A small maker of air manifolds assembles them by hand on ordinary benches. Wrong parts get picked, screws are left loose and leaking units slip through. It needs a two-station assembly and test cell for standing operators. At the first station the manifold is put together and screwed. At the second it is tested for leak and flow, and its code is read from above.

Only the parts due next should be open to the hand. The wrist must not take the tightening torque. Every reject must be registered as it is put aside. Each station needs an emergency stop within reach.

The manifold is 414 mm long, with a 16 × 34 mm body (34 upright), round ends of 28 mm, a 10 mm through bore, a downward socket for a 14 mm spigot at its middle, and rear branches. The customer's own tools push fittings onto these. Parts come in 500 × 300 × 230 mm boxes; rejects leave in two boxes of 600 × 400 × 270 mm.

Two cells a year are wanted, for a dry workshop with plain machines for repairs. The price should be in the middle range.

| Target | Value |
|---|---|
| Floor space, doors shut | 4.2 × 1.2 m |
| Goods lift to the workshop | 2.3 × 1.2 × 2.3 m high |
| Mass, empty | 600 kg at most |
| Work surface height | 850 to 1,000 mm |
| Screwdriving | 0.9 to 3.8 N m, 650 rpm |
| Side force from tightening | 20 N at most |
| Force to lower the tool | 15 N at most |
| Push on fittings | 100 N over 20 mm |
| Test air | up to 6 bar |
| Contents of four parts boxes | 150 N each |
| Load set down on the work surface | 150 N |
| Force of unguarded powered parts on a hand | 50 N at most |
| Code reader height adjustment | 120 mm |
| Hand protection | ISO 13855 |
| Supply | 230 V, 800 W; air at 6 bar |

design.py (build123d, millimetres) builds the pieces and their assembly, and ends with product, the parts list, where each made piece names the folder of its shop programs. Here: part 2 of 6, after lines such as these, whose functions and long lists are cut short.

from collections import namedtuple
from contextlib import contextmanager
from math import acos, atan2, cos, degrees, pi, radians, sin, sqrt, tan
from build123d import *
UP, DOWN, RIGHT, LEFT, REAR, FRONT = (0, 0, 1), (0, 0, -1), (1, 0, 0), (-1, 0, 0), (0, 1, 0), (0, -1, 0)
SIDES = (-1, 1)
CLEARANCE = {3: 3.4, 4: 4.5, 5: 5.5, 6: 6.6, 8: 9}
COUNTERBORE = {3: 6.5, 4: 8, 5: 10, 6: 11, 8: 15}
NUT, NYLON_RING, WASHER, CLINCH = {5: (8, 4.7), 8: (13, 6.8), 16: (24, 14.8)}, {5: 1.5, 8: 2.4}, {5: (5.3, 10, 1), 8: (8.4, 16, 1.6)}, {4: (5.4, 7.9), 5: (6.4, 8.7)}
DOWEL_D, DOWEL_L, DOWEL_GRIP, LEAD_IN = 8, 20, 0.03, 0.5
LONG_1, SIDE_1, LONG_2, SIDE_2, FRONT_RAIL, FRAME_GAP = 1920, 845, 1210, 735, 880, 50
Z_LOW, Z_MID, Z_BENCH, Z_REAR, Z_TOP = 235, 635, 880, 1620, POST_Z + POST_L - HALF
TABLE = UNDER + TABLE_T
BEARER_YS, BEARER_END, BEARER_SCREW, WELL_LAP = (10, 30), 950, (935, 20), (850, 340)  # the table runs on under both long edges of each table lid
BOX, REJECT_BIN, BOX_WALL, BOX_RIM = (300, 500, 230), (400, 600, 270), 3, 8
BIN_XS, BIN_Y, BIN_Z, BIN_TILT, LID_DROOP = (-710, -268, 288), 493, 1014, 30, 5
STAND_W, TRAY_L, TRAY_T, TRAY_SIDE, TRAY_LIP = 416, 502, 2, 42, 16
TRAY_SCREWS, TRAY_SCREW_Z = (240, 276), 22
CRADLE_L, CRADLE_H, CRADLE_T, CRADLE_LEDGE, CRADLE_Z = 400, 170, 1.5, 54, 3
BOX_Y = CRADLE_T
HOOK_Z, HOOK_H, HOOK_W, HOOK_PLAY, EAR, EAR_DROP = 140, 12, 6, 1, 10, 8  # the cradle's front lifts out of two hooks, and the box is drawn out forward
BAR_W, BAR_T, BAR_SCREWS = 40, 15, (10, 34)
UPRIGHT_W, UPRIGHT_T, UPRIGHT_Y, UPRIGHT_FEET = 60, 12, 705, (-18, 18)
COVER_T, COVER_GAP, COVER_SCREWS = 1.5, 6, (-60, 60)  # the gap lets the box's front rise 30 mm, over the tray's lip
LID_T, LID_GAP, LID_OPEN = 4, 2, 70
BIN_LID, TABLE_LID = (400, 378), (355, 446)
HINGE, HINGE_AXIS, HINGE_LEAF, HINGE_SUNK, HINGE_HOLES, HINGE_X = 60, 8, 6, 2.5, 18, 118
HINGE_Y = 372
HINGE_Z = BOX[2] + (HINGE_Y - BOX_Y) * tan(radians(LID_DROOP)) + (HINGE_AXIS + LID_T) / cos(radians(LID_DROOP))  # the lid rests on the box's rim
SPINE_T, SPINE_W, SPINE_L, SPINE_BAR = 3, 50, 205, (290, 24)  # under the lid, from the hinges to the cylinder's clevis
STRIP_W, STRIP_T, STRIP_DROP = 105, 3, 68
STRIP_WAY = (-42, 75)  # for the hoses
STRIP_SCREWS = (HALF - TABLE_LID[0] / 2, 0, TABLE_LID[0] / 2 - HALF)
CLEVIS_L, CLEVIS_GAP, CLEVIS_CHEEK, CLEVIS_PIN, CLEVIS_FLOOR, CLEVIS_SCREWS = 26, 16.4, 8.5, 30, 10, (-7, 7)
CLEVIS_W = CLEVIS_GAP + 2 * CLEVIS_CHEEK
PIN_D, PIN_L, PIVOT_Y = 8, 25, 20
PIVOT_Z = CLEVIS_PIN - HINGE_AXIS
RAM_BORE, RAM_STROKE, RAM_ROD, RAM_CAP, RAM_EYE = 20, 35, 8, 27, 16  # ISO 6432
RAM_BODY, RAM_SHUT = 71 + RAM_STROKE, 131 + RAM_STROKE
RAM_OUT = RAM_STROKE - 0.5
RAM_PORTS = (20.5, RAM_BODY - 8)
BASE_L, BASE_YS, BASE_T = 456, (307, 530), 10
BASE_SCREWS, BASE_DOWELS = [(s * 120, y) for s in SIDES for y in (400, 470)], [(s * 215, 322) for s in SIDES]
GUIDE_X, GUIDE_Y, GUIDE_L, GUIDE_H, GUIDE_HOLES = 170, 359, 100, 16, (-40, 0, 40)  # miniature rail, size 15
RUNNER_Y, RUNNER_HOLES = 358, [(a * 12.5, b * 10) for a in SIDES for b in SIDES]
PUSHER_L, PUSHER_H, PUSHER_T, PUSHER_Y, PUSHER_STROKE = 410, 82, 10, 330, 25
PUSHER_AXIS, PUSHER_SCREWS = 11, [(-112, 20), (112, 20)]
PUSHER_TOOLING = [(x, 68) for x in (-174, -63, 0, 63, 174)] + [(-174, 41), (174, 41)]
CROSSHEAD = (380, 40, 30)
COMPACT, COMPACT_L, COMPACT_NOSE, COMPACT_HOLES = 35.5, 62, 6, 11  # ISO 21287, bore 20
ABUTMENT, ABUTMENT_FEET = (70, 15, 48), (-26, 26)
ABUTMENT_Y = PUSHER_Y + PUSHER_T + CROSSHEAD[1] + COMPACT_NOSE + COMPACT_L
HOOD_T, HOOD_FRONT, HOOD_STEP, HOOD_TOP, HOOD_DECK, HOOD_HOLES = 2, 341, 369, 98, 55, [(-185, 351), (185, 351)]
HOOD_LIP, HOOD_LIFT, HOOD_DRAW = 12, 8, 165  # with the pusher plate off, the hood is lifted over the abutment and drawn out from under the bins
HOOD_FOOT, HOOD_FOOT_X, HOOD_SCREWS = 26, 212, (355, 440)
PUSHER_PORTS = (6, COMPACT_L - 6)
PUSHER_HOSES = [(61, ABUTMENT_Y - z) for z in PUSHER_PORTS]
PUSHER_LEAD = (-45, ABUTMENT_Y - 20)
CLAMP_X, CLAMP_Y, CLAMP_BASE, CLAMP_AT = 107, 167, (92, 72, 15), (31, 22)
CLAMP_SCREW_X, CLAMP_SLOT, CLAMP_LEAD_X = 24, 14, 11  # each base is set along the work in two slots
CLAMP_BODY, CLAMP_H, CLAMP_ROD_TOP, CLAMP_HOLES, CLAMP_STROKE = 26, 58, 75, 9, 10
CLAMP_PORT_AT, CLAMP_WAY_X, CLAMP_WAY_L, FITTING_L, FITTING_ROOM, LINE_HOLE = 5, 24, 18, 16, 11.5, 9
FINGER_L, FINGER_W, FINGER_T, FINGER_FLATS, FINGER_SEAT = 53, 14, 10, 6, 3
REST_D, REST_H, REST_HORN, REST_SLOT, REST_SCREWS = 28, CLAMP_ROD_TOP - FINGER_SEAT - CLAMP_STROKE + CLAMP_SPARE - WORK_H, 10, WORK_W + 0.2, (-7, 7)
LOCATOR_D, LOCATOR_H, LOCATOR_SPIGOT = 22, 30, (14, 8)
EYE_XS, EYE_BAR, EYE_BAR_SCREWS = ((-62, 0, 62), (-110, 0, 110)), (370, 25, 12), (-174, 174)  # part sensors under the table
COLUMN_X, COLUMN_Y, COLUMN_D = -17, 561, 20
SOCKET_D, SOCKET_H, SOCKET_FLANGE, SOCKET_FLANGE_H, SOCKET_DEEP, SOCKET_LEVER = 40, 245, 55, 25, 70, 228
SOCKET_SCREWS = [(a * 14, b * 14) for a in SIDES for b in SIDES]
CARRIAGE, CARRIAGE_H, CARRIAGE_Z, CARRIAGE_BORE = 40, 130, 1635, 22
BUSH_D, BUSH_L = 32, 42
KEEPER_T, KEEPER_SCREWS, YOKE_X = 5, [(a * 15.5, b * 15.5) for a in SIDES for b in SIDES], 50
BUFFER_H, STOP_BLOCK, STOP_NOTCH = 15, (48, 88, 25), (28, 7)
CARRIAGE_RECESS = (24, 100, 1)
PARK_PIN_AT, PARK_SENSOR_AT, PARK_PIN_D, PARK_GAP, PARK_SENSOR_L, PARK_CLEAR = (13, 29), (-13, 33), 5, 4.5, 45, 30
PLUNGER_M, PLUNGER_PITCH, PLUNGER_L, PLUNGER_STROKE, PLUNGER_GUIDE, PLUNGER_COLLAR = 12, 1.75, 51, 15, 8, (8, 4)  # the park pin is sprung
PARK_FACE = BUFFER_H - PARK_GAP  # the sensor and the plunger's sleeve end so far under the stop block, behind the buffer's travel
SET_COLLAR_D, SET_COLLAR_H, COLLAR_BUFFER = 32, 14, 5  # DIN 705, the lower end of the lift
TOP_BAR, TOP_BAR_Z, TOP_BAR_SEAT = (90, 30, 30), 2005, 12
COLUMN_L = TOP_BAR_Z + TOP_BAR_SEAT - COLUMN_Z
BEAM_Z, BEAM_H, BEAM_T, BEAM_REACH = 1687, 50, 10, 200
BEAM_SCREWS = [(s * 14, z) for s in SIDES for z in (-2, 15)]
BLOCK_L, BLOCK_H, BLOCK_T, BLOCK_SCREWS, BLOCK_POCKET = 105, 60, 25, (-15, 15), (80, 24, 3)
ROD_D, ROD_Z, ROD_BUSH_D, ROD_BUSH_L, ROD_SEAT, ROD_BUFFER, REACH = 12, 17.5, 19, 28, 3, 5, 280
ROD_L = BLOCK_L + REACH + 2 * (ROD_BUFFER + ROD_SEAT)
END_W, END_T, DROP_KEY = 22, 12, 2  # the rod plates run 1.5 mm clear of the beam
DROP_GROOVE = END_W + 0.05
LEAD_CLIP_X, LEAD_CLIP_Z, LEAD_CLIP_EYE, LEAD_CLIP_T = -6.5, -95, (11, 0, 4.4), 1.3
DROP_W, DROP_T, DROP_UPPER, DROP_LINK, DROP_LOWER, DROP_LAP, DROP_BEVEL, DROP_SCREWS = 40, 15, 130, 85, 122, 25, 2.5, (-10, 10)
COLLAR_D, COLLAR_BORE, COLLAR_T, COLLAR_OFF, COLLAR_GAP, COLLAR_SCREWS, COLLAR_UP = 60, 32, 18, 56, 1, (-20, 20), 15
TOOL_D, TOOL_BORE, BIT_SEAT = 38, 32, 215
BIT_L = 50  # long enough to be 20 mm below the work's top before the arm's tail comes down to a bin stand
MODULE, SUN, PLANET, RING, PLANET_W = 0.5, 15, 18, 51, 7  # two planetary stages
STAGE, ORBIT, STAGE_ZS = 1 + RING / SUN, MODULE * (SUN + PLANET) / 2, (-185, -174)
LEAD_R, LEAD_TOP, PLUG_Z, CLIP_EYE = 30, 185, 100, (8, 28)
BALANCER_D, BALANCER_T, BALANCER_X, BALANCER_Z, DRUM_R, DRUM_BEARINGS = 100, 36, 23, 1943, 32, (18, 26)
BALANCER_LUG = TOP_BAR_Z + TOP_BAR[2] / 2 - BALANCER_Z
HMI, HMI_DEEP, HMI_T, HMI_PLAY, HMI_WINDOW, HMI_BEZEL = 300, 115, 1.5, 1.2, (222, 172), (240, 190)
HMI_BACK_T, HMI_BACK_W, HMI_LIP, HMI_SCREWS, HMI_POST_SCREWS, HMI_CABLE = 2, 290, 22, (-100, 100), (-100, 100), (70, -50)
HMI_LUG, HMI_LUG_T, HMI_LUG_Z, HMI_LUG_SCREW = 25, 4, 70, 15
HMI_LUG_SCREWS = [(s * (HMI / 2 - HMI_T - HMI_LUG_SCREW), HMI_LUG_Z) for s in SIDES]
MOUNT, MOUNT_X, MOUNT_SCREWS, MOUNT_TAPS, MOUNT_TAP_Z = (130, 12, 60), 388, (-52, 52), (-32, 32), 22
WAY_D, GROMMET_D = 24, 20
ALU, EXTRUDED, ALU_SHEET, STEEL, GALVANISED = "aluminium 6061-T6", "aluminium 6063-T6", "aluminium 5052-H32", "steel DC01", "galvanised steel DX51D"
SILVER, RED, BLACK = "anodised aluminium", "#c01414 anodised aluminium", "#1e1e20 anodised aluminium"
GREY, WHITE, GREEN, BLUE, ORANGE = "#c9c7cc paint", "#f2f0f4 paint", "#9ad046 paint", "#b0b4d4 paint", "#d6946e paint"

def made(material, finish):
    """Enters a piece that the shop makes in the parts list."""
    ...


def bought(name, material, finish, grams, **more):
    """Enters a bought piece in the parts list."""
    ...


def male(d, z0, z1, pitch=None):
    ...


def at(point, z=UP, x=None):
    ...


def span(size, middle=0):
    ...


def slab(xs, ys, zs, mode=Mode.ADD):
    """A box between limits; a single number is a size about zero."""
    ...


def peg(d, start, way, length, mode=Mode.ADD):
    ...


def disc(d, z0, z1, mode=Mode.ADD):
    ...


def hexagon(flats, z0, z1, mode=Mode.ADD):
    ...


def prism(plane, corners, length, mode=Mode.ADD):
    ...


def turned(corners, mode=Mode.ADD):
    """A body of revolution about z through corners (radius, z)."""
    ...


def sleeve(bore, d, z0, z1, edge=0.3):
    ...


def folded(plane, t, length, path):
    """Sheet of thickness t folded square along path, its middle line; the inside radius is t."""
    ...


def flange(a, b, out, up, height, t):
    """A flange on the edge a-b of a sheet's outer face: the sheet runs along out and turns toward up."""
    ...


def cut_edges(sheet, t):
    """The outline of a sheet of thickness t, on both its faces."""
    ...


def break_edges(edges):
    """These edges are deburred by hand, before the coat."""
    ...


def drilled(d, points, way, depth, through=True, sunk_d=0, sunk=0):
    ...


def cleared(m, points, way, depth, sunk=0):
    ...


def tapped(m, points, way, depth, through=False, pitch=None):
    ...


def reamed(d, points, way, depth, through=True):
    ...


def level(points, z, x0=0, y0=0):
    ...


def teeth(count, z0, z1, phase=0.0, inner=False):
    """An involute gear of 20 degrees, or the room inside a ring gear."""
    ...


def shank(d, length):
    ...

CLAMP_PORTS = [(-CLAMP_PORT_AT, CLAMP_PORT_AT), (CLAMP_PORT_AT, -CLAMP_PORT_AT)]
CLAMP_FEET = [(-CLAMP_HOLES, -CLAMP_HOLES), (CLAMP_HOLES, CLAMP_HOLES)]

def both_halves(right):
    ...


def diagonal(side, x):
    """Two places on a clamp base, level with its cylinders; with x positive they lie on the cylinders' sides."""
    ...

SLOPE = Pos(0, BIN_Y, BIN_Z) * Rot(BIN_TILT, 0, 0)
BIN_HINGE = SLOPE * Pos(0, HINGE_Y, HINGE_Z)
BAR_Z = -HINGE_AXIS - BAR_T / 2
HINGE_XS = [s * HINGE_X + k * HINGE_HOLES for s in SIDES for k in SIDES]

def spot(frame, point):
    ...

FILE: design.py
def rod_pin_y(droop):
    """Where the rod's pin lies along a shut lid that droops so far."""
    _, y, z = spot(Rot(-droop, 0, 0), (0, PIVOT_Y, PIVOT_Z))
    return y - sqrt((RAM_SHUT + RAM_OUT) ** 2 - (PIVOT_Z - z) ** 2)


@made(ALU, SILVER)
def make_upright():
    home = Pos(UPRIGHT_T / 2, -UPRIGHT_Y, -TABLE)
    _, y, z = spot(home * BIN_HINGE, (0, LID_GAP + BAR_W / 2, 0))
    top = lambda edge: z + (edge - y) * tan(radians(BIN_TILT))
    front, rear = span(UPRIGHT_W)
    with BuildPart() as upright:
        prism(Plane.YZ.offset(-UPRIGHT_T / 2), [(front, 0), (rear, 0), (rear, top(rear), 16), (front, top(front), 20)], UPRIGHT_T)
        bar_screws = [spot(home * BIN_HINGE, (0, y, BAR_Z)) for y in BAR_SCREWS]
        cleared(6, bar_screws, LEFT, UPRIGHT_T / 2, sunk=3.5)
        cleared(6, [(-x, y, z) for x, y, z in bar_screws], RIGHT, UPRIGHT_T / 2, sunk=3.5)  # sunk on both faces: it serves left and right
        tapped(6, [spot(home * SLOPE, (0, y, TRAY_SCREW_Z)) for y in TRAY_SCREWS], LEFT, UPRIGHT_T, through=True)
        tapped(6, [(0, y, 0) for y in UPRIGHT_FEET], UP, 17)
    return upright.part


@made(ALU_SHEET, "#ded3e1 paint")
def make_bin_tray():
    t = TRAY_T
    x = STAND_W / 2 - 2 * t
    with BuildPart() as tray:
        slab(2 * x, (t, TRAY_L), (-t, 0))
        flange((-x, t, -t), (x, t, -t), FRONT, UP, TRAY_LIP, t)
        for side in SIDES:
            flange((side * x, t, -t), (side * x, TRAY_L, -t), (side, 0, 0), UP, TRAY_SIDE, t)
            cleared(6, [(side * STAND_W / 2, y, TRAY_SCREW_Z) for y in TRAY_SCREWS], (-side, 0, 0), t)
    return tray.part


HOOK_SLOT = CRADLE_T + HOOK_PLAY
CHEEK_X, CHEEK_Y = STAND_W / 2 - TRAY_T, HOOK_SLOT + CRADLE_L / 2


@made(STEEL, GREEN)
def make_cradle_cheek():
    m, end = CRADLE_T / 2, CRADLE_L / 2
    slot, tip, top = end + HOOK_SLOT, end + HOOK_SLOT + HOOK_W, HOOK_Z + HOOK_H
    with BuildPart() as cheek:
        folded(Plane.XZ, CRADLE_T, CRADLE_L, [(-m, CRADLE_Z), (-m, CRADLE_H - m), (-CRADLE_LEDGE, CRADLE_H - m)])
        prism(Plane.YZ.offset(-CRADLE_T), both_halves([(end, HOOK_Z - 2 * HOOK_H), (tip, HOOK_Z - HOOK_H), (tip, top, 2), (slot, top, 2), (slot, HOOK_Z)]), CRADLE_T)
        break_edges(cut_edges(cheek, CRADLE_T))
        cleared(6, [(0, s * (y - CHEEK_Y), TRAY_SCREW_Z) for s in SIDES for y in TRAY_SCREWS], LEFT, CRADLE_T)  # it serves left and right
    return cheek.part


@made(STEEL, GREEN)
def make_cradle_front():
    """Its foot stands behind the tray's lip; its ears lie in the cheeks' hooks, tie the cheeks, and lift it."""
    inner, outer = span(HOOK_SLOT, CHEEK_X - CRADLE_T / 2)
    tip, low = CHEEK_X + EAR, HOOK_Z - EAR_DROP
    with BuildPart() as front:
        prism(Plane.XZ.offset(-CRADLE_T), both_halves([(inner, CRADLE_Z, 2), (inner, HOOK_Z), (outer, HOOK_Z), (outer, low, 2), (tip, low, 2), (tip, CRADLE_H, 3)]), CRADLE_T)
        break_edges(cut_edges(front, CRADLE_T))
    return front.part


@made(ALU, "#f4f4f4 anodised aluminium")
def make_hinge_bar():
    with BuildPart() as bar:
        slab(STAND_W, (LID_GAP, LID_GAP + BAR_W), span(BAR_T, BAR_Z))
        tapped(5, [(x, HINGE_HOLES, -HINGE_AXIS) for x in HINGE_XS], DOWN, BAR_T, through=True)
        cleared(5, [(0, PIVOT_Y + y, -HINGE_AXIS - BAR_T) for y in CLEVIS_SCREWS], UP, BAR_T)
        tapped(5, [(x, LID_GAP + BAR_W, BAR_Z) for x in COVER_SCREWS], FRONT, 10)
        for side in SIDES:
            tapped(6, [(side * STAND_W / 2, y, BAR_Z) for y in BAR_SCREWS], (-side, 0, 0), 14)
    return bar.part


@made(STEEL, WHITE)
def make_bin_cover():
    y, z = LID_GAP + BAR_W + COVER_T / 2, BOX[2] + COVER_GAP + COVER_T / 2 - HINGE_Z
    with BuildPart() as cover:
        folded(Plane.YZ, COVER_T, BOX[0], [(y, -HINGE_AXIS), (y, z), (BOX_Y + BOX[1] - HINGE_Y, z)])
        break_edges(cut_edges(cover, COVER_T))
        cleared(5, [(x, LID_GAP + BAR_W, BAR_Z) for x in COVER_SCREWS], REAR, COVER_T)
    return cover.part


STRIP_SCREW_Z = Z_BENCH - TABLE - LID_T - HINGE_AXIS


@made("mild steel S235", WHITE)
def make_hinge_strip():
    y, z = STRIP_W - STRIP_T / 2, -HINGE_AXIS - STRIP_T / 2
    with BuildPart() as strip:
        folded(Plane.YZ, STRIP_T, TABLE_LID[0], [(LID_GAP, z), (y, z), (y, -HINGE_AXIS - STRIP_DROP)])
        break_edges(cut_edges(strip, STRIP_T))
        cleared(5, [(x, HINGE_HOLES, -HINGE_AXIS) for x in HINGE_XS], DOWN, STRIP_T)
        cleared(5, [(0, PIVOT_Y + y, -HINGE_AXIS) for y in CLEVIS_SCREWS], DOWN, STRIP_T)
        cleared(5, level(both_halves([(TABLE_LID[0] / 2 - BEARER_SCREW[1], BEARER_SCREW[0] + STRIP_W - LONG_1 / 2)]), -HINGE_AXIS), DOWN, STRIP_T)  # it serves left and right
        cleared(6, [(x, STRIP_W, STRIP_SCREW_Z) for x in STRIP_SCREWS], FRONT, STRIP_T)
        drilled(GROMMET_D, [(*STRIP_WAY, -HINGE_AXIS)], DOWN, STRIP_T)
    return strip.part


def lid(width, length, droop):
    with BuildPart() as sheet:
        slab(width, (-length, -LID_GAP), (-HINGE_AXIS - LID_T, -HINGE_AXIS))
        fillet(sheet.edges().filter_by(Axis.Z), 2)
        holes = [(x, -HINGE_HOLES) for x in HINGE_XS] + [(0, rod_pin_y(droop) + y) for y in CLEVIS_SCREWS]
        cleared(5, level(holes, -HINGE_AXIS), DOWN, LID_T)
    return sheet.part


@made("PC", "white plastic")
def make_bin_lid():
    return lid(*BIN_LID, LID_DROOP)


@made("PC", "white plastic")
def make_table_lid():
    return lid(*TABLE_LID, 0)


@made(ALU_SHEET, SILVER)
def make_lid_spine():
    """It leads the cylinder's pull to the hinges, and takes the heads and nuts of the screws off the plastic."""
    front, rear = span(SPINE_BAR[1], -HINGE_HOLES)
    bar, stem, pins = SPINE_BAR[0] / 2, SPINE_W / 2, (rod_pin_y(0), rod_pin_y(LID_DROOP))
    with BuildPart() as spine:
        prism(Plane.XY, both_halves([(stem, -SPINE_L, 8), (stem, front, 15), (bar, front, 4), (bar, rear, 4)]), SPINE_T)
        with BuildSketch():
            with Locations([(0, sum(pins) / 2 + y) for y in CLEVIS_SCREWS]):
                SlotCenterToCenter(2, CLEARANCE[5], rotation=90)  # it serves both kinds of lid
        extrude(amount=SPINE_T, mode=Mode.SUBTRACT)
        cleared(5, [(x, -HINGE_HOLES, 0) for x in HINGE_XS], UP, SPINE_T)
    return spine.part


def hinge_leaf(side, knuckles):
    top = HINGE_LEAF - HINGE_AXIS
    near, far = side * 7.5, side * HINGE / 2
    prism(Plane.XY.offset(-HINGE_AXIS), both_halves([(HINGE / 2, near), (HINGE / 2, far, 6)]), HINGE_LEAF)
    for x0, x1 in knuckles:
        peg(14, (x0, 0, 0), RIGHT, x1 - x0)
        slab((x0, x1), (side * 3, side * 9), (1 - HINGE_AXIS, top))
    cleared(5, [(k * HINGE_HOLES, side * HINGE_HOLES, top) for k in SIDES], DOWN, HINGE_LEAF, sunk=HINGE_SUNK)


LID_HINGE = "die-cast hinge 60 x 60, holes 36 x 36"


@bought(LID_HINGE, "zinc", "#77787c paint", 75)
def make_fixed_leaf():
    with BuildPart() as leaf:
        hinge_leaf(1, [(-HINGE / 2, -15), (15, HINGE / 2)])
        peg(6, (-15, 0, 0), RIGHT, 30)
    return leaf.part


@bought(LID_HINGE, "zinc", "#77787c paint", 65)
def make_moving_leaf():
    with BuildPart() as leaf:
        hinge_leaf(-1, [(-14.9, 14.9)])
        peg(6.1, (-15, 0, 0), RIGHT, 30, Mode.SUBTRACT)
    return leaf.part


@made(ALU, SILVER)
def make_clevis():
    with BuildPart() as clevis:
        prism(Plane.YZ.offset(-CLEVIS_W / 2), both_halves([(CLEVIS_L / 2, 0), (CLEVIS_L / 2, CLEVIS_FLOOR), (8, CLEVIS_PIN + 9, 8)]), CLEVIS_W)
        slab(CLEVIS_GAP, CLEVIS_L, (CLEVIS_FLOOR, 2 * CLEVIS_PIN), Mode.SUBTRACT)
        reamed(PIN_D, [(CLEVIS_W / 2, 0, CLEVIS_PIN)], LEFT, CLEVIS_CHEEK)
        tapped(6, [(-CLEVIS_GAP / 2, 0, CLEVIS_PIN)], LEFT, CLEVIS_CHEEK, through=True)
        tapped(5, [(0, y, 0) for y in CLEVIS_SCREWS], UP, CLEVIS_FLOOR, through=True)
    return clevis.part


@bought("shoulder screw ISO 7379, 8 x 25, M6", "alloy steel", "blackened steel", 16, threads=male(6, -9.5, 0))
def make_pivot_screw():
    with BuildPart() as screw:
        shank(6, 9.5)
        disc(PIN_D - 0.04, 0, PIN_L)
        sleeve(0, 13, PIN_L, PIN_L + 5.5)
        hexagon(4, PIN_L + 2, PIN_L + 5.5, Mode.SUBTRACT)
    return screw.part


LID_RAM = "round air cylinder ISO 6432, 20 x 35, 188 N at 6 bar, with rod eye, two throttle elbows, the rear one with silencer, and two reed switches"
ELBOW_X, ELBOW_Y = 12, 18


@bought(LID_RAM, "stainless steel 304 and aluminium", "aluminium", 175)
def make_lid_cylinder():
    """The rear pivot runs along x through the origin, the rod points along z and the ports along y."""
    cap, tube = RAM_CAP / 2, RAM_BORE / 2 + 0.7
    with BuildPart() as body:
        turned([(0, 14), (cap, 14), (cap, 27), (tube, 27), (tube, RAM_BODY - 16), (cap, RAM_BODY - 16), (cap, RAM_BODY), (11, RAM_BODY), (11, RAM_BODY + 19), (10, RAM_BODY + 20), (0, RAM_BODY + 20)])
        hexagon(30, RAM_BODY, RAM_BODY + 8)
        prism(Plane.YZ.offset(-RAM_EYE / 2), both_halves([(10, -10, 9.5), (10, 15)]), RAM_EYE)
        for z in RAM_PORTS:
            peg(11, (0, 10, z), REAR, 13)
            peg(7.5, (0, ELBOW_Y, z), LEFT, ELBOW_X)
        for z in (34, RAM_BODY - 36):
            slab(6, (tube - 1, tube + 4), (z, z + 18))
        disc(RAM_BORE, 27, RAM_BODY - 16, Mode.SUBTRACT)
        disc(RAM_ROD + 0.1, 30, RAM_BODY + 20, Mode.SUBTRACT)
        peg(PIN_D + 0.03, (-RAM_EYE / 2, 0, 0), RIGHT, RAM_EYE, Mode.SUBTRACT)
    return body.part


@bought(LID_RAM, "stainless steel", "chrome", 95)
def make_lid_piston():
    with BuildPart() as rod:
        disc(RAM_BORE - 0.1, 27, RAM_BODY - 16 - RAM_STROKE)
        disc(RAM_ROD, 30, RAM_SHUT - 20)
        hexagon(13, RAM_SHUT - 36, RAM_SHUT - 32)
        disc(12.5, RAM_SHUT - 32, RAM_SHUT - 6)
        peg(20, (-RAM_EYE / 2, 0, RAM_SHUT), RIGHT, RAM_EYE)
        peg(PIN_D + 0.03, (-RAM_EYE / 2, 0, RAM_SHUT), RIGHT, RAM_EYE, Mode.SUBTRACT)
    return rod.part


# ---------------------------------------------------------------- assembly fixture

@made(ALU, SILVER)
def make_fixture_base():
    with BuildPart() as base:
        slab(BASE_L, BASE_YS, (0, BASE_T))
        fillet(base.edges().filter_by(Axis.Z), 3)
        cleared(8, level(BASE_SCREWS, BASE_T), DOWN, BASE_T)
        drilled(LINE_HOLE, level([*PUSHER_HOSES, PUSHER_LEAD], BASE_T), DOWN, BASE_T)
        reamed(DOWEL_D - DOWEL_GRIP, level(BASE_DOWELS, BASE_T), DOWN, BASE_T)  # in one pass with the table
        tapped(3, [(s * GUIDE_X, GUIDE_Y + y, BASE_T) for s in SIDES for y in GUIDE_HOLES], DOWN, BASE_T, through=True)
        cleared(6, [(x, ABUTMENT_Y + ABUTMENT[1] / 2, 0) for x in ABUTMENT_FEET], UP, BASE_T, sunk=6.5)
        tapped(4, [(s * HOOD_FOOT_X, y, BASE_T) for s in SIDES for y in HOOD_SCREWS], DOWN, BASE_T, through=True)
    return base.part


GUIDE = "profile rail and carriage miniature 15, standard, 100 long, 4.61 kN"


def guide_section(play):
    wide, waist = 7.5 + play, 6.3 + play
    return both_halves([(wide, 0), (wide, 5 + play), (waist, 6 + play), (waist, 7.5 - play), (wide, 8.5 - play), (wide, 10 + play)])


@bought(GUIDE, "bearing steel", "ground steel", 106)
def make_guide_rail():
    with BuildPart() as rail:
        prism(Plane.XZ.offset(-GUIDE_L / 2), guide_section(0), GUIDE_L)
        drilled(3.5, [(0, y, 10) for y in GUIDE_HOLES], DOWN, 10, sunk_d=6, sunk=4.5)
    return rail.part


@bought(GUIDE, "bearing steel", "ground steel", 59)
def make_guide_runner():
    with BuildPart() as runner:
        slab(32, 26.7, (4, GUIDE_H))
        slab(31, 42, (4, GUIDE_H - 0.5))
        prism(Plane.XZ.offset(-GUIDE_L / 2), guide_section(0.04), GUIDE_L, Mode.SUBTRACT)
        tapped(3, level(RUNNER_HOLES, GUIDE_H), DOWN, 4.5)
    return runner.part


@made(ALU, SILVER)
def make_crosshead():
    length, width, height = CROSSHEAD
    with BuildPart() as bar:
        slab(length, (0, width), (0, height))
        cleared(3, [p for s in SIDES for p in level(RUNNER_HOLES, height, s * GUIDE_X, RUNNER_Y - PUSHER_Y - PUSHER_T)], DOWN, height, sunk=13.5)
        cleared(6, [(0, 0, PUSHER_AXIS)], REAR, width)
        tapped(6, [(x, 0, z) for x, z in PUSHER_SCREWS], REAR, 15)
    return bar.part


@made(ALU, SILVER)
def make_pusher_plate():
    with BuildPart() as plate:
        slab(PUSHER_L, (0, PUSHER_T), (0, PUSHER_H))
        fillet(plate.edges().filter_by(Axis.Y), 2)
        cleared(6, [(x, 0, z) for x, z in [(0, PUSHER_AXIS), *PUSHER_SCREWS]], REAR, PUSHER_T, sunk=6.5)
        cleared(6, [(x, 0, z) for x, z in PUSHER_TOOLING], REAR, PUSHER_T, sunk=6.5)
    return plate.part


PUSHER_RAM = "short-stroke air cylinder ISO 21287, bore 20, stroke 25, 188 N at 6 bar, with two reed switches"
COMPACT_SCREWS = [(a * COMPACT_HOLES, b * COMPACT_HOLES) for a in SIDES for b in SIDES]


@bought(PUSHER_RAM, "aluminium", "aluminium", 153)
def make_pusher_cylinder():
    with BuildPart() as body:
        slab(COMPACT, COMPACT, (0, COMPACT_L))
        chamfer(body.edges().filter_by(Axis.Z), 2)
        for z in (17, 17 + PUSHER_STROKE):
            slab((-COMPACT / 2 - 2, 0), 5, span(18, z))  # reed switches
        disc(20, 11, 23 + PUSHER_STROKE, Mode.SUBTRACT)
        disc(10.1, 20, COMPACT_L, Mode.SUBTRACT)
        tapped(5, level(COMPACT_SCREWS, 0), UP, 11)
        tapped(5, [(COMPACT / 2, 0, z) for z in PUSHER_PORTS], LEFT, 6)
    return body.part


@bought(PUSHER_RAM, "stainless steel", "stainless steel", 33)
def make_pusher_piston():
    with BuildPart() as rod:
        disc(19.9, 11, 23)
        disc(10, 23, COMPACT_L + COMPACT_NOSE)
        tapped(6, [(0, 0, COMPACT_L + COMPACT_NOSE)], DOWN, 13)
    return rod.part


@made(ALU, SILVER)
def make_abutment():
    width, thick, height = ABUTMENT
    with BuildPart() as block:
        slab(width, (0, thick), (0, height))
        cleared(5, [(x, thick, GUIDE_H + PUSHER_AXIS + z) for x, z in COMPACT_SCREWS], FRONT, thick)
        tapped(6, [(x, thick / 2, 0) for x in ABUTMENT_FEET], UP, 15)
    return block.part


@made(STEEL, WHITE)
def make_hood():
    m, rear = HOOD_T / 2, BASE_YS[1]
    with BuildPart() as hood:
        folded(Plane.YZ, HOOD_T, PUSHER_L - 2 * HOOD_T, [(HOOD_FRONT, HOOD_TOP - m), (HOOD_STEP - m, HOOD_TOP - m), (HOOD_STEP - m, HOOD_DECK - m), (rear + m, HOOD_DECK - m), (rear + m, HOOD_DECK - HOOD_LIP)])
        break_edges(cut_edges(hood, HOOD_T).filter_by(Axis.X))
        drilled(4, level(HOOD_HOLES, HOOD_TOP), DOWN, HOOD_T)
    return hood.part


@made(STEEL, WHITE)
def make_hood_cheek():
    t, rear = HOOD_T, BASE_YS[1] + HOOD_T
    with BuildPart() as cheek:
        prism(Plane.YZ.offset(-t / 2), [(HOOD_FRONT, t), (rear, t), (rear, HOOD_DECK, 2 * t), (HOOD_STEP, HOOD_DECK, t), (HOOD_STEP, HOOD_TOP, 2 * t), (HOOD_FRONT, HOOD_TOP)], t)
    return cheek.part


@made(STEEL, WHITE)
def make_hood_foot():
    with BuildPart() as foot:
        slab(HOOD_FOOT, (HOOD_FRONT, BASE_YS[1]), (0, HOOD_T))
        cleared(4, [(0, y, HOOD_T) for y in HOOD_SCREWS], DOWN, HOOD_T)
    return foot.part


CLAMP_SUNK = 6.5


def clamp_base(side):
    length, width, thick = CLAMP_BASE
    seats = diagonal(side, CLAMP_AT[0])
    with BuildPart() as base:
        slab(length, width, (0, thick))
        chamfer(base.edges().filter_by(Axis.Z), 3)
        for wide, deep in ((COUNTERBORE[6], CLAMP_SUNK), (CLEARANCE[6], thick)):
            with BuildSketch(Plane.XY.offset(thick)):
                with Locations(diagonal(side, -CLAMP_SCREW_X)):
                    SlotCenterToCenter(CLAMP_SLOT, wide)
            extrude(amount=-deep, mode=Mode.SUBTRACT)
        drilled(FITTING_ROOM, [p for seat in seats for p in level(CLAMP_PORTS, thick, *seat)], DOWN, thick)
        drilled(LINE_HOLE, level(diagonal(side, CLAMP_LEAD_X), thick), DOWN, thick)
        cleared(4, [p for seat in seats for p in level(CLAMP_FEET, 0, *seat)], UP, thick, sunk=7)
        cleared(5, [(0, y, 0) for y in REST_SCREWS], UP, thick, sunk=8)
    return base.part


@made(ALU, SILVER)
def make_left_clamp_base():
    return clamp_base(-1)


@made(ALU, SILVER)
def make_right_clamp_base():
    return clamp_base(1)


SWING_CLAMP = "air swing clamp cylinder, bore 16, 90 degrees and 10 mm, 90 N at 6 bar, with two reed switches"


@bought(SWING_CLAMP, "aluminium", "aluminium", 95)
def make_clamp_cylinder():
    with BuildPart() as body:
        slab(CLAMP_BODY, CLAMP_BODY, (0, CLAMP_H - 4))
        chamfer(body.edges().filter_by(Axis.Z), 1.5)
        with PolarLocations(CLAMP_BODY / 2, 4):
            with Locations((0, -3.5, CLAMP_H / 2), (0, 3.5, CLAMP_H / 2)):
                Box(4, 3, CLAMP_H, mode=Mode.SUBTRACT)  # sensor grooves
        for y, z in ((-3.5, 21), (3.5, 21 + CLAMP_STROKE)):
            slab(span(4, -CLAMP_BODY / 2), span(3, y), span(18, z))  # reed switches
        disc(16, CLAMP_H - 4, CLAMP_H)
        disc(16, 16, 26 + CLAMP_STROKE, Mode.SUBTRACT)
        disc(8.1, 20, CLAMP_H, Mode.SUBTRACT)
        tapped(4, level(CLAMP_FEET, 0), UP, 9.5)
        tapped(5, level(CLAMP_PORTS, 0), UP, 6)
    return body.part

@bought(SWING_CLAMP, "stainless steel", "chrome", 30)
def make_clamp_piston():
    shoulder = CLAMP_ROD_TOP - FINGER_SEAT
    with BuildPart() as rod:
        disc(15.9, 16 + CLAMP_STROKE, 26 + CLAMP_STROKE)
        disc(8, 30, CLAMP_ROD_TOP)
        for side in SIDES:
            slab((side * (FINGER_FLATS / 2 - 0.03), side * 5), 10, (shoulder - 0.5, CLAMP_ROD_TOP), Mode.SUBTRACT)
        tapped(4, [(0, 0, CLAMP_ROD_TOP)], DOWN, 10)
    return rod.part


@made("steel C45", "nickel")
def make_clamp_finger():
    with BuildPart() as finger:
        slab((-FINGER_W / 2 - 1, FINGER_L), FINGER_W, (0, FINGER_T))
        fillet(finger.edges().filter_by(Axis.Z), 3)
        slab(FINGER_FLATS, FINGER_W, (0, FINGER_SEAT), Mode.SUBTRACT)
        cleared(4, [(0, 0, FINGER_T)], DOWN, FINGER_T - FINGER_SEAT)
    return finger.part


REST_SHAPE = [(REST_D / 2, 0), (REST_D / 2, REST_H + REST_HORN - 1), (REST_D / 2 - 1, REST_H + REST_HORN)]


@made("acetal (POM)", "#d8d8dc plastic")
def make_rest_pad():
    with BuildPart() as pad:
        turned([(0, 0), *REST_SHAPE, (0, REST_H + REST_HORN)])
        slab(REST_D, REST_SLOT, (REST_H, REST_H + REST_HORN), Mode.SUBTRACT)
        tapped(5, [(0, y, 0) for y in REST_SCREWS], UP, 17)
    return pad.part


LOCATOR_SHAPE = [(LOCATOR_D / 2, 0), (LOCATOR_D / 2, LOCATOR_H - LOCATOR_SPIGOT[1]), (LOCATOR_SPIGOT[0] / 2, LOCATOR_H - LOCATOR_SPIGOT[1]), (LOCATOR_SPIGOT[0] / 2, LOCATOR_H - 2), (LOCATOR_SPIGOT[0] / 2 - 2, LOCATOR_H)]


@made("acetal (POM)", "#d8d8dc plastic")
def make_locating_pin():
    """It places the work along x, and bears none of the clamps' force."""
    with BuildPart() as pin:
        turned([(0, 0), *LOCATOR_SHAPE, (0, LOCATOR_H)])
        tapped(6, [(0, 0, 0)], UP, 17)
    return pin.part


@made(ALU, SILVER)
def make_sensor_bar():
    length, width, thick = EYE_BAR
    with BuildPart() as bar:
        slab(length, width, (-thick, 0))
        cleared(5, [(x, 0, 0) for x in EYE_BAR_SCREWS], DOWN, thick)
        tapped(12, [(x, 0, 0) for x in sorted({*EYE_XS[0], *EYE_XS[1]})], DOWN, thick, through=True)
    return bar.part


@bought("photoelectric sensor M12 x 1 with lock nut, 3 mm spot, background suppression, 24 V 0.5 W", "brass", "nickel", 25, threads=male(12, -EYE_BAR[2], 0))
def make_part_sensor():
    with BuildPart() as sensor:
        sleeve(0, 12, -45, 0)
        hexagon(17, -EYE_BAR[2] - 4, -EYE_BAR[2])
    return sensor.part


# ---------------------------------------------------------------- reaction arm

SOCKET_SHAPE = [(SOCKET_FLANGE / 2, 0), (SOCKET_FLANGE / 2, SOCKET_FLANGE_H), (SOCKET_D / 2, SOCKET_FLANGE_H + 8), (SOCKET_D / 2, SOCKET_H - 1), (SOCKET_D / 2 - 1, SOCKET_H)]


@made(ALU, BLACK)
def make_column_foot():
    with BuildPart() as foot:
        turned([(0, 0), *SOCKET_SHAPE, (0, SOCKET_H)])
        reamed(COLUMN_D, [(0, 0, SOCKET_H)], DOWN, SOCKET_DEEP, through=False)
        tapped(6, level(SOCKET_SCREWS, 0), UP, 17)
        tapped(8, [(0, -SOCKET_D / 2, SOCKET_LEVER)], REAR, SOCKET_D / 2 - 8, through=True)
    return foot.part


@bought("clamping lever M8 x 16, 63 long", "zinc", "black paint", 70, threads=male(8, 0, 16))
def make_clamping_lever():
    with BuildPart() as lever:
        turned([(0, 0), (3.2, 0), (4, 0.8), (4, 16), (7, 16), (7, 24), (9, 24), (9, 46, 3), (0, 46)])
        prism(Plane.XZ.offset(-5), [(0, 30), (63, 52, 3), (63, 61, 3), (0, 44)], 10)
    return lever.part


@made("hardened shaft steel", "ground steel")
def make_column():
    with BuildPart() as column:
        sleeve(0, COLUMN_D, 0, COLUMN_L, LEAD_IN)
        tapped(8, [(0, 0, COLUMN_L)], DOWN, 16)
    return column.part


@made(ALU, RED)
def make_carriage():
    with BuildPart() as carriage:
        slab(CARRIAGE, CARRIAGE, (0, CARRIAGE_H))
        with BuildSketch(Plane.XZ.offset(CARRIAGE / 2)):
            with Locations((0, CARRIAGE_H / 2)):
                RectangleRounded(*CARRIAGE_RECESS[:2], 6)
        extrude(amount=-CARRIAGE_RECESS[2], mode=Mode.SUBTRACT)
        for z, way in ((0, UP), (CARRIAGE_H, DOWN)):
            peg(BUSH_D, (0, 0, z), way, BUSH_L, Mode.SUBTRACT)
            lead_in(BUSH_D, (0, 0, z), way)
            drilled(CARRIAGE_BORE, [(0, 0, z)], way, CARRIAGE_H / 2)
            tapped(3, level(KEEPER_SCREWS, z), way, 8)
        tapped(5, [(CARRIAGE / 2, y, BEAM_Z - CARRIAGE_Z + z) for y, z in BEAM_SCREWS], LEFT, 9)
    return carriage.part


def lead_in(d, mouth, way):
    with Locations(at(mouth, way)):
        Cone(d / 2 + LEAD_IN, d / 2, LEAD_IN, align=(Align.CENTER, Align.CENTER, Align.MIN), mode=Mode.SUBTRACT)


@bought("linear and rotary ball bush 20 x 32 x 42, with wiper seals", "bearing steel", "ground steel", 87)
def make_column_bush():
    with BuildPart() as bush:
        sleeve(COLUMN_D + 0.04, BUSH_D, 0, BUSH_L, 0.6)
    return bush.part


def keeper_holes():
    disc(CARRIAGE_BORE, 0, KEEPER_T, Mode.SUBTRACT)
    cleared(3, level(KEEPER_SCREWS, KEEPER_T), DOWN, KEEPER_T)


@made(ALU, RED)
def make_bush_keeper():
    with BuildPart() as keeper:
        slab(CARRIAGE, CARRIAGE, (0, KEEPER_T))
        fillet(keeper.edges().filter_by(Axis.Z), 2)
        keeper_holes()
    return keeper.part


@made(ALU, SILVER)
def make_cable_yoke():
    edge = CARRIAGE / 2
    with BuildPart() as yoke:
        prism(Plane.XY, both_halves([(edge, -edge, 3), (YOKE_X + 8, -7, 5), (YOKE_X + 8, 7, 5), (STOP_BLOCK[0] / 2, edge, 3), (STOP_BLOCK[0] / 2, STOP_BLOCK[1] / 2, 3)]), KEEPER_T)
        keeper_holes()
        drilled(PARK_PIN_D + 0.5, [(*PARK_PIN_AT, KEEPER_T)], DOWN, KEEPER_T)
        tapped(5, [(s * YOKE_X, 0, KEEPER_T) for s in SIDES], DOWN, KEEPER_T, through=True)
    return yoke.part


@bought("wire rope end M5 with ball stop", "stainless steel", "stainless steel", 14, threads=male(5, -6, 0))
def make_rope_end():
    with BuildPart() as end:
        shank(5, 6)
        hexagon(8, 0, 4)
        with Locations((0, 0, 7.5)):
            Sphere(6.5)
    return end.part


@made("rubber NBR", "black rubber")
def make_column_buffer():
    with BuildPart() as buffer:
        disc(36, 0, BUFFER_H)
        disc(COLUMN_D + 0.5, 0, BUFFER_H, Mode.SUBTRACT)
    return buffer.part


@made(ALU, "#f4f4f4 anodised aluminium")
def make_stop_block():
    (width, length, height), (notch, deep) = STOP_BLOCK, STOP_NOTCH
    x, y = width / 2, length / 2
    with BuildPart() as block:
        prism(Plane.XY, both_halves([(x, -y, 3), (x, -notch / 2), (x - deep, -notch / 2, 6.5), (x - deep, notch / 2, 6.5), (x, notch / 2), (x, y, 3)]), height)
        reamed(COLUMN_D, [(0, 0, height)], DOWN, height)
        tapped(8, [(0, y, height / 2)], FRONT, y - 8, through=True)
        tapped(PLUNGER_M, [(*PARK_PIN_AT, height)], DOWN, height, through=True, pitch=PLUNGER_PITCH)
        tapped(12, [(*PARK_SENSOR_AT, height)], DOWN, height, through=True)
    return block.part


PLUNGER = "spring plunger M12 x 51 with thread lock, hardened pin 5, stroke 15, 7 to 49 N"
PLUNGER_TOP, PLUNGER_SEAT = PARK_FACE - PLUNGER_L, PARK_FACE - PLUNGER_GUIDE


@bought(PLUNGER, "steel C45", "zinc steel", 30, threads=male(PLUNGER_M, PLUNGER_TOP, PARK_FACE, PLUNGER_PITCH))
def make_plunger_sleeve():
    """The stop block's underside is z = 0, and z points down."""
    d, thick = PLUNGER_COLLAR
    with BuildPart() as body:
        sleeve(0, PLUNGER_M, PLUNGER_TOP, PARK_FACE, 1)
        hexagon(6, PLUNGER_TOP, PLUNGER_TOP + 5, Mode.SUBTRACT)
        disc(d + 0.2, PLUNGER_SEAT - thick - PLUNGER_STROKE, PLUNGER_SEAT, Mode.SUBTRACT)
        disc(PARK_PIN_D + 0.06, PLUNGER_SEAT, PARK_FACE, Mode.SUBTRACT)
    return body.part


@bought(PLUNGER, "alloy steel", "blackened steel", 5)
def make_park_pin():
    (d, thick), r, tip = PLUNGER_COLLAR, PARK_PIN_D / 2, PARK_FACE + PLUNGER_STROKE
    with BuildPart() as pin:
        disc(d, PLUNGER_SEAT - thick, PLUNGER_SEAT)
        turned([(0, PLUNGER_SEAT), (r, PLUNGER_SEAT), (r, tip, 2), (0, tip)])
    return pin.part


@bought("inductive sensor M12 x 1 with lock nut, range 6 mm on all metals, 24 V 0.3 W", "brass", "nickel", 25, threads=male(12, 0, STOP_BLOCK[2]))
def make_park_sensor():
    with BuildPart() as sensor:
        sleeve(0, 12, -PARK_FACE, PARK_SENSOR_L - PARK_FACE)
        hexagon(17, STOP_BLOCK[2], STOP_BLOCK[2] + 4)
    return sensor.part


@bought("set collar DIN 705 A, 20 x 32 x 14, tapped M6", "mild steel", "ground steel", 52)
def make_set_collar():
    with BuildPart() as collar:
        sleeve(COLUMN_D + 0.03, SET_COLLAR_D, 0, SET_COLLAR_H, LEAD_IN)
        tapped(6, [(0, SET_COLLAR_D / 2, SET_COLLAR_H / 2)], FRONT, SET_COLLAR_D / 2 - 8, through=True)
    return collar.part


@made("rubber NBR", "black rubber")
def make_collar_buffer():
    with BuildPart() as buffer:
        disc(SET_COLLAR_D, 0, COLLAR_BUFFER)
        disc(COLUMN_D + 0.5, 0, COLLAR_BUFFER, Mode.SUBTRACT)
    return buffer.part


@made(ALU, BLACK)
def make_balancer_bar():
    length, width, height = TOP_BAR
    with BuildPart() as bar:
        slab(length, width, (0, height))
        fillet(bar.edges().filter_by(Axis.Z), 4)
        disc(COLUMN_D, 0, TOP_BAR_SEAT, Mode.SUBTRACT)
        lead_in(COLUMN_D, (0, 0, 0), UP)
        cleared(8, [(0, 0, height)], DOWN, height - TOP_BAR_SEAT, sunk=9)
        for side in SIDES:
            tapped(6, [(side * length / 2, 0, height / 2)], (-side, 0, 0), 14)
    return bar.part


BALANCER = "spring balancer 2 to 3 kg, rope 1.6 m, with ratchet and drum brake"


@bought(BALANCER, "aluminium A380", "#b7b9cc paint", 210)
def make_balancer_case():
    """The drum's axis is z, pointing away from the column; y is up."""
    r, lug = BALANCER_D / 2, TOP_BAR[0] / 2 - BALANCER_X
    with BuildPart() as case:
        turned([(4, 0), (r - 2, 0, 5), (r - 2, 14), (r, 14), (r, 22), (r - 2, 22), (r - 2, BALANCER_T - 1, 5), (4, BALANCER_T - 1)])
        prism(Plane.XY.offset(lug), both_halves([(24, 38), (11, BALANCER_LUG + 11, 8)]), 8)
        prism(Plane.XY.offset(8), both_halves([(28, -34), (21, -68, 5)]), 25)
        with Locations((0, 0, 18)):
            with PolarLocations(r, 4, 20):
                Cylinder(5, 18)  # bosses of the case's screws
        disc(BALANCER_D - 12, 3, BALANCER_T - 4, Mode.SUBTRACT)
        disc(76, 3, BALANCER_T, Mode.SUBTRACT)
        slab(38, (-66, -50), (33, 34))  # rating plate
        slab(30, (-68, -30), (13, 29), Mode.SUBTRACT)  # rope guide
        cleared(6, [(0, BALANCER_LUG, lug)], UP, 8)
    return case.part


@bought(BALANCER, "ABS", "#d81b68 plastic", 18)
def make_balancer_cover():
    with BuildPart() as cover:
        turned([(4, BALANCER_T - 4), (38, BALANCER_T - 4), (38, BALANCER_T - 0.5), (4, BALANCER_T + 1)])
    return cover.part


@bought(BALANCER, "steel C45", "blackened steel", 45)
def make_balancer_shaft():
    with BuildPart() as shaft:
        disc(46, -9, 0)
        with PolarLocations(25, 10):
            Cylinder(5, 20, mode=Mode.SUBTRACT)  # ratchet knob that sets the spring
        with Locations((0, 0, -9)):
            with PolarLocations(13, 10, 18):
                Box(16, 2, 3)  # its ribs
        disc(8, 0, BALANCER_T + 2)
    return shaft.part


@bought(BALANCER, "PA6-GF30", "#e8e2c8 plastic", 75)
def make_balancer_drum():
    grooves = [(DRUM_R + 3 - k - 1.5 * (k % 2), 19 + 1.5 * k) for k in range(9)]
    with BuildPart() as drum:
        turned([(40, 4), (42, 4), (42, 19), *grooves, (8, 31), (8, 26), (6.5, 26), (6.5, 23), (8, 23), (8, 17), (40, 17)])
    return drum.part


@bought(BALANCER, "bearing steel", "ground steel", 4)
def make_drum_bearing():  # 688
    with BuildPart() as bearing:
        sleeve(8, 15.94, 0, 5)
    return bearing.part


@bought(BALANCER, "spring steel", "blackened steel", 208, flexible=True)
def make_balancer_spring():
    """A strip 4.4 m long, 7.1 N mm a radian, wound up 16 turns to pull 22 N: its pull rises 8 % over the lift, which the drum's taper takes back."""
    halves, inner, outer, t = 64, 4, 39.45, 0.55
    ends = [(inner + (outer - inner) * k / halves) * (-1) ** k for k in range(halves + 1)]
    with BuildPart() as spring:
        with BuildSketch(Plane.XY.offset(5)):
            with BuildLine():
                for k, (a, b) in enumerate(zip(ends, ends[1:])):
                    for skin in (0, t):
                        CenterArc(((a + b) / 2, 0), abs(b - a) / 2 + skin, 180 * (k % 2), 180)
                for x in (inner, outer):
                    Line((x, 0), (x + t, 0))
            make_face()
        extrude(amount=11)
    return spring.part


BLOCK_Y = BLOCK_L / 2 - BEAM_REACH


@made(ALU, BLACK)
def make_beam():
    with BuildPart() as beam:
        slab((0, BEAM_T), 2 * BEAM_REACH, BEAM_H)
        cleared(5, [(BEAM_T, y, z) for y, z in BEAM_SCREWS], LEFT, BEAM_T, sunk=5.5)
        cleared(6, [(0, BLOCK_Y + y, 0) for y in BLOCK_SCREWS], RIGHT, BEAM_T, sunk=5)
    return beam.part


@made(ALU, RED)
def make_slide_block():
    length, height, deep = BLOCK_POCKET
    with BuildPart() as block:
        slab(BLOCK_T, BLOCK_L, BLOCK_H)
        with BuildSketch(Plane.YZ.offset(BLOCK_T / 2)):
            RectangleRounded(length, height, 6)
        extrude(amount=-deep, mode=Mode.SUBTRACT)
        for z in (-ROD_Z, ROD_Z):
            reamed(ROD_BUSH_D, [(0, BLOCK_L / 2, z)], FRONT, BLOCK_L)  # H7, both bushes in line
            for side in SIDES:
                lead_in(ROD_BUSH_D, (0, side * BLOCK_L / 2, z), (0, -side, 0))
        tapped(6, [(-BLOCK_T / 2, y, 0) for y in BLOCK_SCREWS], RIGHT, 13)
    return block.part


@bought("compact linear ball bush KH1228, drawn cup 12 x 19 x 28, sealed", "bearing steel", "ground steel", 18)
def make_rod_bush():
    with BuildPart() as bush:
        sleeve(ROD_D + 0.04, ROD_BUSH_D + 0.04, 0, ROD_BUSH_L, 0.5)  # ISO 10285; the cup is pressed in flush
    return bush.part


@made("hardened shaft steel", "ground steel")
def make_slide_rod():
    with BuildPart() as rod:
        sleeve(0, ROD_D, 0, ROD_L, LEAD_IN)
        tapped(6, [(0, 0, 0)], UP, 12)
        tapped(6, [(0, 0, ROD_L)], DOWN, 12)
    return rod.part


@made("rubber NBR", "black rubber")
def make_rod_buffer():
    with BuildPart() as buffer:
        disc(22, 0, ROD_BUFFER)
        disc(ROD_D + 0.5, 0, ROD_BUFFER, Mode.SUBTRACT)
    return buffer.part


@made(ALU, RED)
def make_rod_plate():
    """Its inner face is z = 0; the rods sit in it, one above the other along y."""
    with BuildPart() as plate:
        slab(END_W, BLOCK_H, (0, END_T))
        fillet(plate.edges().filter_by(Axis.Z), 2)
        for side in SIDES:
            peg(ROD_D, (0, side * ROD_Z, 0), UP, ROD_SEAT, Mode.SUBTRACT)
            lead_in(ROD_D, (0, side * ROD_Z, 0), UP)
        cleared(6, [(0, s * ROD_Z, END_T) for s in SIDES], DOWN, END_T - ROD_SEAT, sunk=6.5)
        tapped(4, [(LEAD_CLIP_X, -BLOCK_H / 2, END_T / 2)], REAR, 6)  # for the lead's clip
        tapped(8, [(0, 0, END_T)], DOWN, END_T, through=True)
    return plate.part


@made(ALU, SILVER)
def make_upper_drop_bar():
    with BuildPart() as bar:
        slab(DROP_W, (0, DROP_T), (-DROP_UPPER, 0))
        slab(DROP_GROOVE, (DROP_T - DROP_KEY, DROP_T), (-DROP_UPPER, 0), Mode.SUBTRACT)  # keys it on the rod plate
        cleared(8, [(0, 0, -BLOCK_H / 2)], REAR, DROP_T, sunk=8)
        tapped(4, [(-DROP_W / 2, DROP_T / 2, LEAD_CLIP_Z)], RIGHT, 6)
        cleared(6, [(x, DROP_T, DROP_LAP / 2 - DROP_UPPER) for x in DROP_SCREWS], FRONT, DROP_T, sunk=6.5)
    return bar.part


@bought("one-screw cable clip for 6 mm cable, nylon, M4", "PA6", "white plastic", 0.6)
def make_lead_clip():
    x, _, z = LEAD_CLIP_EYE
    with BuildPart() as clip:
        slab((-5, x), 10, (0, LEAD_CLIP_T))
        peg(2 * z, (x, -5, z), REAR, 10)
        peg(6, (x, -5, z), REAR, 10, Mode.SUBTRACT)
        cleared(4, [(0, 0, LEAD_CLIP_T)], DOWN, LEAD_CLIP_T)
    return clip.part


@made(ALU, SILVER)
def make_drop_link():
    with BuildPart() as link:
        slab(DROP_W, (-DROP_T, 0), (-DROP_LINK, 0))
        chamfer(link.edges().group_by(Axis.Y)[0], DROP_BEVEL)
        tapped(6, [(x, 0, z) for x in DROP_SCREWS for z in (-DROP_LAP / 2, DROP_LAP / 2 - DROP_LINK)], FRONT, 9)
    return link.part


@made(ALU, SILVER)
def make_lower_drop_bar():
    with BuildPart() as bar:
        slab(DROP_W, (0, DROP_T), (-DROP_LOWER, 0))
        cleared(6, [(x, DROP_T, z) for x in DROP_SCREWS for z in (-DROP_LAP / 2, COLLAR_UP - DROP_LOWER)], FRONT, DROP_T, sunk=6.5)
    return bar.part


@made(ALU, RED)
def make_tool_collar():
    with BuildPart() as collar:
        prism(Plane.XY.offset(-COLLAR_T / 2), both_halves([(COLLAR_D / 2, COLLAR_GAP / 2), (COLLAR_D / 2, 22, 20), (DROP_W / 2 - 2, COLLAR_OFF)]), COLLAR_T)
        disc(COLLAR_BORE, *span(COLLAR_T), Mode.SUBTRACT)
        tapped(6, [(x, COLLAR_OFF, 0) for x in DROP_SCREWS], FRONT, 13)
        tapped(4, [(x, COLLAR_GAP / 2, 0) for x in COLLAR_SCREWS], REAR, 11)
    return collar.part


COLLAR_SEAT = 7


@made(ALU, RED)
def make_collar_cap():
    with BuildPart() as cap:
        disc(COLLAR_D, *span(COLLAR_T))
        disc(COLLAR_BORE, *span(COLLAR_T), Mode.SUBTRACT)
        slab(COLLAR_D, (-COLLAR_GAP / 2, COLLAR_D), COLLAR_T, Mode.SUBTRACT)
        cleared(4, [(x, -COLLAR_D / 2, 0) for x in COLLAR_SCREWS], REAR, COLLAR_D / 2, sunk=COLLAR_D / 2 - COLLAR_SEAT)
    return cap.part


# The screwdriver: z = 0 is the middle of the collar.
DRIVER = "inline push-start screwdriver, DC motor 30 V 90 W, 12 A peak, with two-stage planetary gearbox 19.4:1, 0.9 to 3.8 N m, 650 rpm"


@bought(DRIVER, "aluminium", "#b4b6d2 paint", 150)
def make_driver_housing():
    r, neck = TOOL_D / 2, COLLAR_BORE / 2
    with BuildPart() as housing:
        turned([(TOOL_BORE / 2, -205), (r, -205), (r, -60), (r + 1.5, -57), (r + 1.5, -32), (r, -29), (r, -COLLAR_T / 2), (neck, -COLLAR_T / 2), (neck, 30), (14, 33), (14, 52),
                (9, 58), (7.5, 115), (4.5, 115), (4.5, 40), (11, 30), (11, -20), (TOOL_BORE / 2, -25)])
        slab((r - 1, r + 2), 10, (-185, -150))  # torque window
        for z in range(-180, -150, 6):
            slab((r + 1, r + 2), 8, span(1.5, z), Mode.SUBTRACT)  # its scale
        with Locations((0, 0, -44.5)):
            with PolarLocations(r + 2, 9, -30, 270):
                Cylinder(1.5, 22, mode=Mode.SUBTRACT)  # grip grooves
        peg(12, (0, -r, -45), FRONT, 4)  # reversing button
    return housing.part


@bought(DRIVER, "steel C45", "#6d6e78 paint", 70)
def make_driver_nose():
    with BuildPart() as nose:
        turned([(9.5, -190), (TOOL_BORE / 2, -190), (TOOL_BORE / 2, -205), (17, -205), (17, -213), (12, -222), (9.5, -222), (9.5, -217), (8, -217), (8, -195), (9.5, -195)])
    return nose.part


@bought(DRIVER, "bearing steel", "ground steel", 5)
def make_spindle_bearing():  # 6800
    with BuildPart() as bearing:
        sleeve(10.04, 19, 0, 5)
    return bearing.part


def carrier(z, thick):
    disc(23, z - thick, z - 0.2)
    with Locations((0, 0, z + PLANET_W / 2 - 0.2)):
        with PolarLocations(ORBIT, 3):
            Cylinder(1.5, PLANET_W)


@bought(DRIVER, "alloy steel 42CrMo4", "ground steel", 38)
def make_driver_spindle():
    with BuildPart() as spindle:
        carrier(STAGE_ZS[0], 4)
        disc(12.5, -189.9, -189)
        disc(10, -223, -189)
        sleeve(0, 15, -231, -222.1, 0.8)
        hexagon(6.35, -231, -BIT_SEAT, Mode.SUBTRACT)  # ISO 1173, 1/4 inch
        disc(6, -BIT_SEAT, 3 - BIT_SEAT, Mode.SUBTRACT)
    return spindle.part


@bought("MAGNET 6x3", "neodymium", "nickel", 0.6)
def make_bit_magnet():
    with BuildPart() as magnet:
        disc(6, 0, 3)
    return magnet.part


@bought("screwdriver bit 1/4 inch x 50, ISO 1173 C 6.3, hexagon 4", "tool steel", "blackened steel", 12)
def make_driver_bit():
    with BuildPart() as bit:
        hexagon(4, 0, 7)
        hexagon(6.35, 7, BIT_L)
    return bit.part


@bought(DRIVER, "sintered steel", "steel", 45)
def make_ring_gear():
    with BuildPart() as ring:
        disc(TOOL_BORE, -190, STAGE_ZS[1] + PLANET_W + 0.2)
        teeth(RING, -190, STAGE_ZS[1] + PLANET_W + 0.2, phase=0.5, inner=True)
    return ring.part


@bought(DRIVER, "sintered steel", "brass", 3)
def make_planet_gear():
    with BuildPart() as planet:
        teeth(PLANET, 0, PLANET_W, phase=0.5)
        disc(3.06, 0, PLANET_W, Mode.SUBTRACT)
    return planet.part


@bought(DRIVER, "sintered steel", "blackened steel", 15)
def make_sun_carrier():
    with BuildPart() as stage:
        carrier(STAGE_ZS[1], 3.8)
        teeth(SUN, STAGE_ZS[0], STAGE_ZS[1] - 3)
    return stage.part


@bought(DRIVER, "mild steel", "zinc steel", 130)
def make_motor_stator():
    face = STAGE_ZS[1] + PLANET_W + 0.2
    with BuildPart() as stator:
        turned([(2.03, face), (TOOL_BORE / 2, face), (TOOL_BORE / 2, -95), (2.03, -95), (2.03, -100), (14.5, -100), (14.5, -115), (10.5, -115), (10.5, -155), (14.5, -155), (14.5, -161), (2.03, -161)])
    return stator.part


@bought(DRIVER, "copper", "copper", 90)
def make_motor_rotor():
    with BuildPart() as rotor:
        teeth(SUN, STAGE_ZS[1], STAGE_ZS[1] + PLANET_W)
        disc(4, STAGE_ZS[1] + 1, -91)
        sleeve(0, 20, -158, -112, 3)
        disc(9, -112, -100.2)  # commutator
        disc(12, -94, -91)  # magnet of the speed sensor
    return rotor.part


@bought(DRIVER, "FR4", "#1d6b35 plastic", 15)
def make_driver_board():
    with BuildPart() as board:
        disc(TOOL_BORE, -90, -88.4)  # speed sensor
        slab(28, 1.6, (-89, -32))
        slab(20, (0.8, 7), (-82, -72))  # start switch
        slab(12, (-11, -0.8), (-54, -36))  # reversing switch
        slab(14, (0.8, 7), (-42, -33))  # plug of the lead
    return board.part


@bought(DRIVER, "PVC", "#bfc0c8 plastic", 60)
def make_driver_lead():
    with BuildPart() as lead:
        with BuildLine(Plane.YZ):
            Line((0, 45), (0, LEAD_TOP))
            CenterArc((-LEAD_R, LEAD_TOP), LEAD_R, 0, 180)
            Line((-2 * LEAD_R, LEAD_TOP), (-2 * LEAD_R, PLUG_Z + 40))
        with BuildSketch(Plane.XY.offset(45)):
            Circle(4.5)
        sweep()
    return lead.part


@bought(DRIVER, "PA6", "#4a4a50 plastic", 25)
def make_driver_plug():
    with BuildPart() as plug:
        turned([(0, 0), (12, 0), (15, 3), (15, 18), (12, 18), (12, 24), (14, 24), (14, 36), (8, 48), (4.5, 48), (4.5, 40), (0, 40)])
    return plug.part


# ---------------------------------------------------------------- touch panels

@made(STEEL, BLUE)
def make_panel_box():
    """Its open back is y = 0."""
    e, y = HMI / 2 - 2 * HMI_T, -HMI_DEEP
    with BuildPart() as box:
        slab(2 * e, (y, y + HMI_T), 2 * e)
        for side in SIDES:
            flange((side * e, y, -e), (side * e, y, e), (side, 0, 0), REAR, HMI_DEEP, HMI_T)
            flange((-e, y, side * e), (e, y, side * e), (0, 0, side), REAR, HMI_DEEP, HMI_T)
        slab(HMI_WINDOW[0], (y, y + HMI_T), HMI_WINDOW[1], Mode.SUBTRACT)
        cleared(4, [(x, 8 - HMI_LIP, -HMI / 2) for x in HMI_SCREWS], UP, HMI_T)
    return box.part


@made("mild steel S235", BLUE)
def make_panel_lug():
    with BuildPart() as lug:
        slab((0, HMI_LUG), HMI_LUG, (0, HMI_LUG_T))
        tapped(4, [(HMI_LUG_SCREW, 0, 0)], UP, HMI_LUG_T, through=True)
    return lug.part


@made(STEEL, BLUE)
def make_panel_back():
    t = HMI_BACK_T
    z = HMI / 2 - HMI_T - t / 2
    with BuildPart() as back:
        folded(Plane.YZ, t, HMI_BACK_W, [(-HMI_LIP, -z), (-t / 2, -z), (-t / 2, z - HMI_PLAY), (-HMI_LIP, z - HMI_PLAY)])
        cleared(5, [(x, 0, z) for x in MOUNT_TAPS for z in span(Z_TOP - Z_REAR)], FRONT, t)
        cleared(6, [(0, 0, z) for z in HMI_POST_SCREWS], FRONT, t)
        cleared(4, [(x, 0, z) for x, z in HMI_LUG_SCREWS], FRONT, t)
        drilled(GROMMET_D, [(HMI_CABLE[0], 0, HMI_CABLE[1])], FRONT, t)
        drilled(CLINCH[4][0], [(x, 8 - HMI_LIP, HMI_T - HMI / 2) for x in HMI_SCREWS], UP, t)
    return back.part


@bought("touch panel 8.4 inch with spring clips, 24 V 12 W, Ethernet", "PC-ABS", "#a9adcc plastic", 1200)
def make_touch_panel():
    width, height = HMI_WINDOW
    with BuildPart() as panel:
        slab(HMI_BEZEL[0], (-6, 0), HMI_BEZEL[1])
        fillet(panel.edges().filter_by(Axis.Y), 4)
        chamfer(panel.edges().group_by(Axis.Y)[0], 1.5)
        slab(175, (-6, -4), 130, Mode.SUBTRACT)  # screen
        slab((-113, -98), (-8, -6), (-85, -15))  # flap over the service port
        peg(7, (-105, -6, 0), FRONT, 1)  # lamp
        slab(width - 0.6, (0, 45), height - 0.6)
        for side in SIDES:
            prism(Plane.XY.offset(-20), [(side * (width / 2 - 1), HMI_T), (side * (width / 2 + 0.6), HMI_T), (side * (width / 2 + 0.6), 3), (side * (width / 2 - 1), 10)], 40)
    return panel.part


@made(ALU, SILVER)
def make_rail_plate():
    length, thick, height = MOUNT
    with BuildPart() as plate:
        slab(length, (-thick, 0), height)
        cleared(8, [(x, -thick, 0) for x in MOUNT_SCREWS], REAR, thick, sunk=8.5)
        tapped(5, [(x, -thick, MOUNT_TAP_Z) for x in MOUNT_TAPS], REAR, thick, through=True)
    return plate.part


@bought("cable hanger for profile, slot 10, cable to 8 mm", "PA6", "black plastic", 8)
def make_cable_clip():
    with BuildPart() as clip:
        slab(16, (-2, 0), (-CLIP_EYE[1], 9))
        peg(2 * CLIP_EYE[0] - 1, (-8, -CLIP_EYE[0], -CLIP_EYE[1]), RIGHT, 16)
        peg(9, (-8, -CLIP_EYE[0], -CLIP_EYE[1]), RIGHT, 16, Mode.SUBTRACT)
        cleared(6, [(0, 0, 0)], FRONT, 2)
    return clip.part
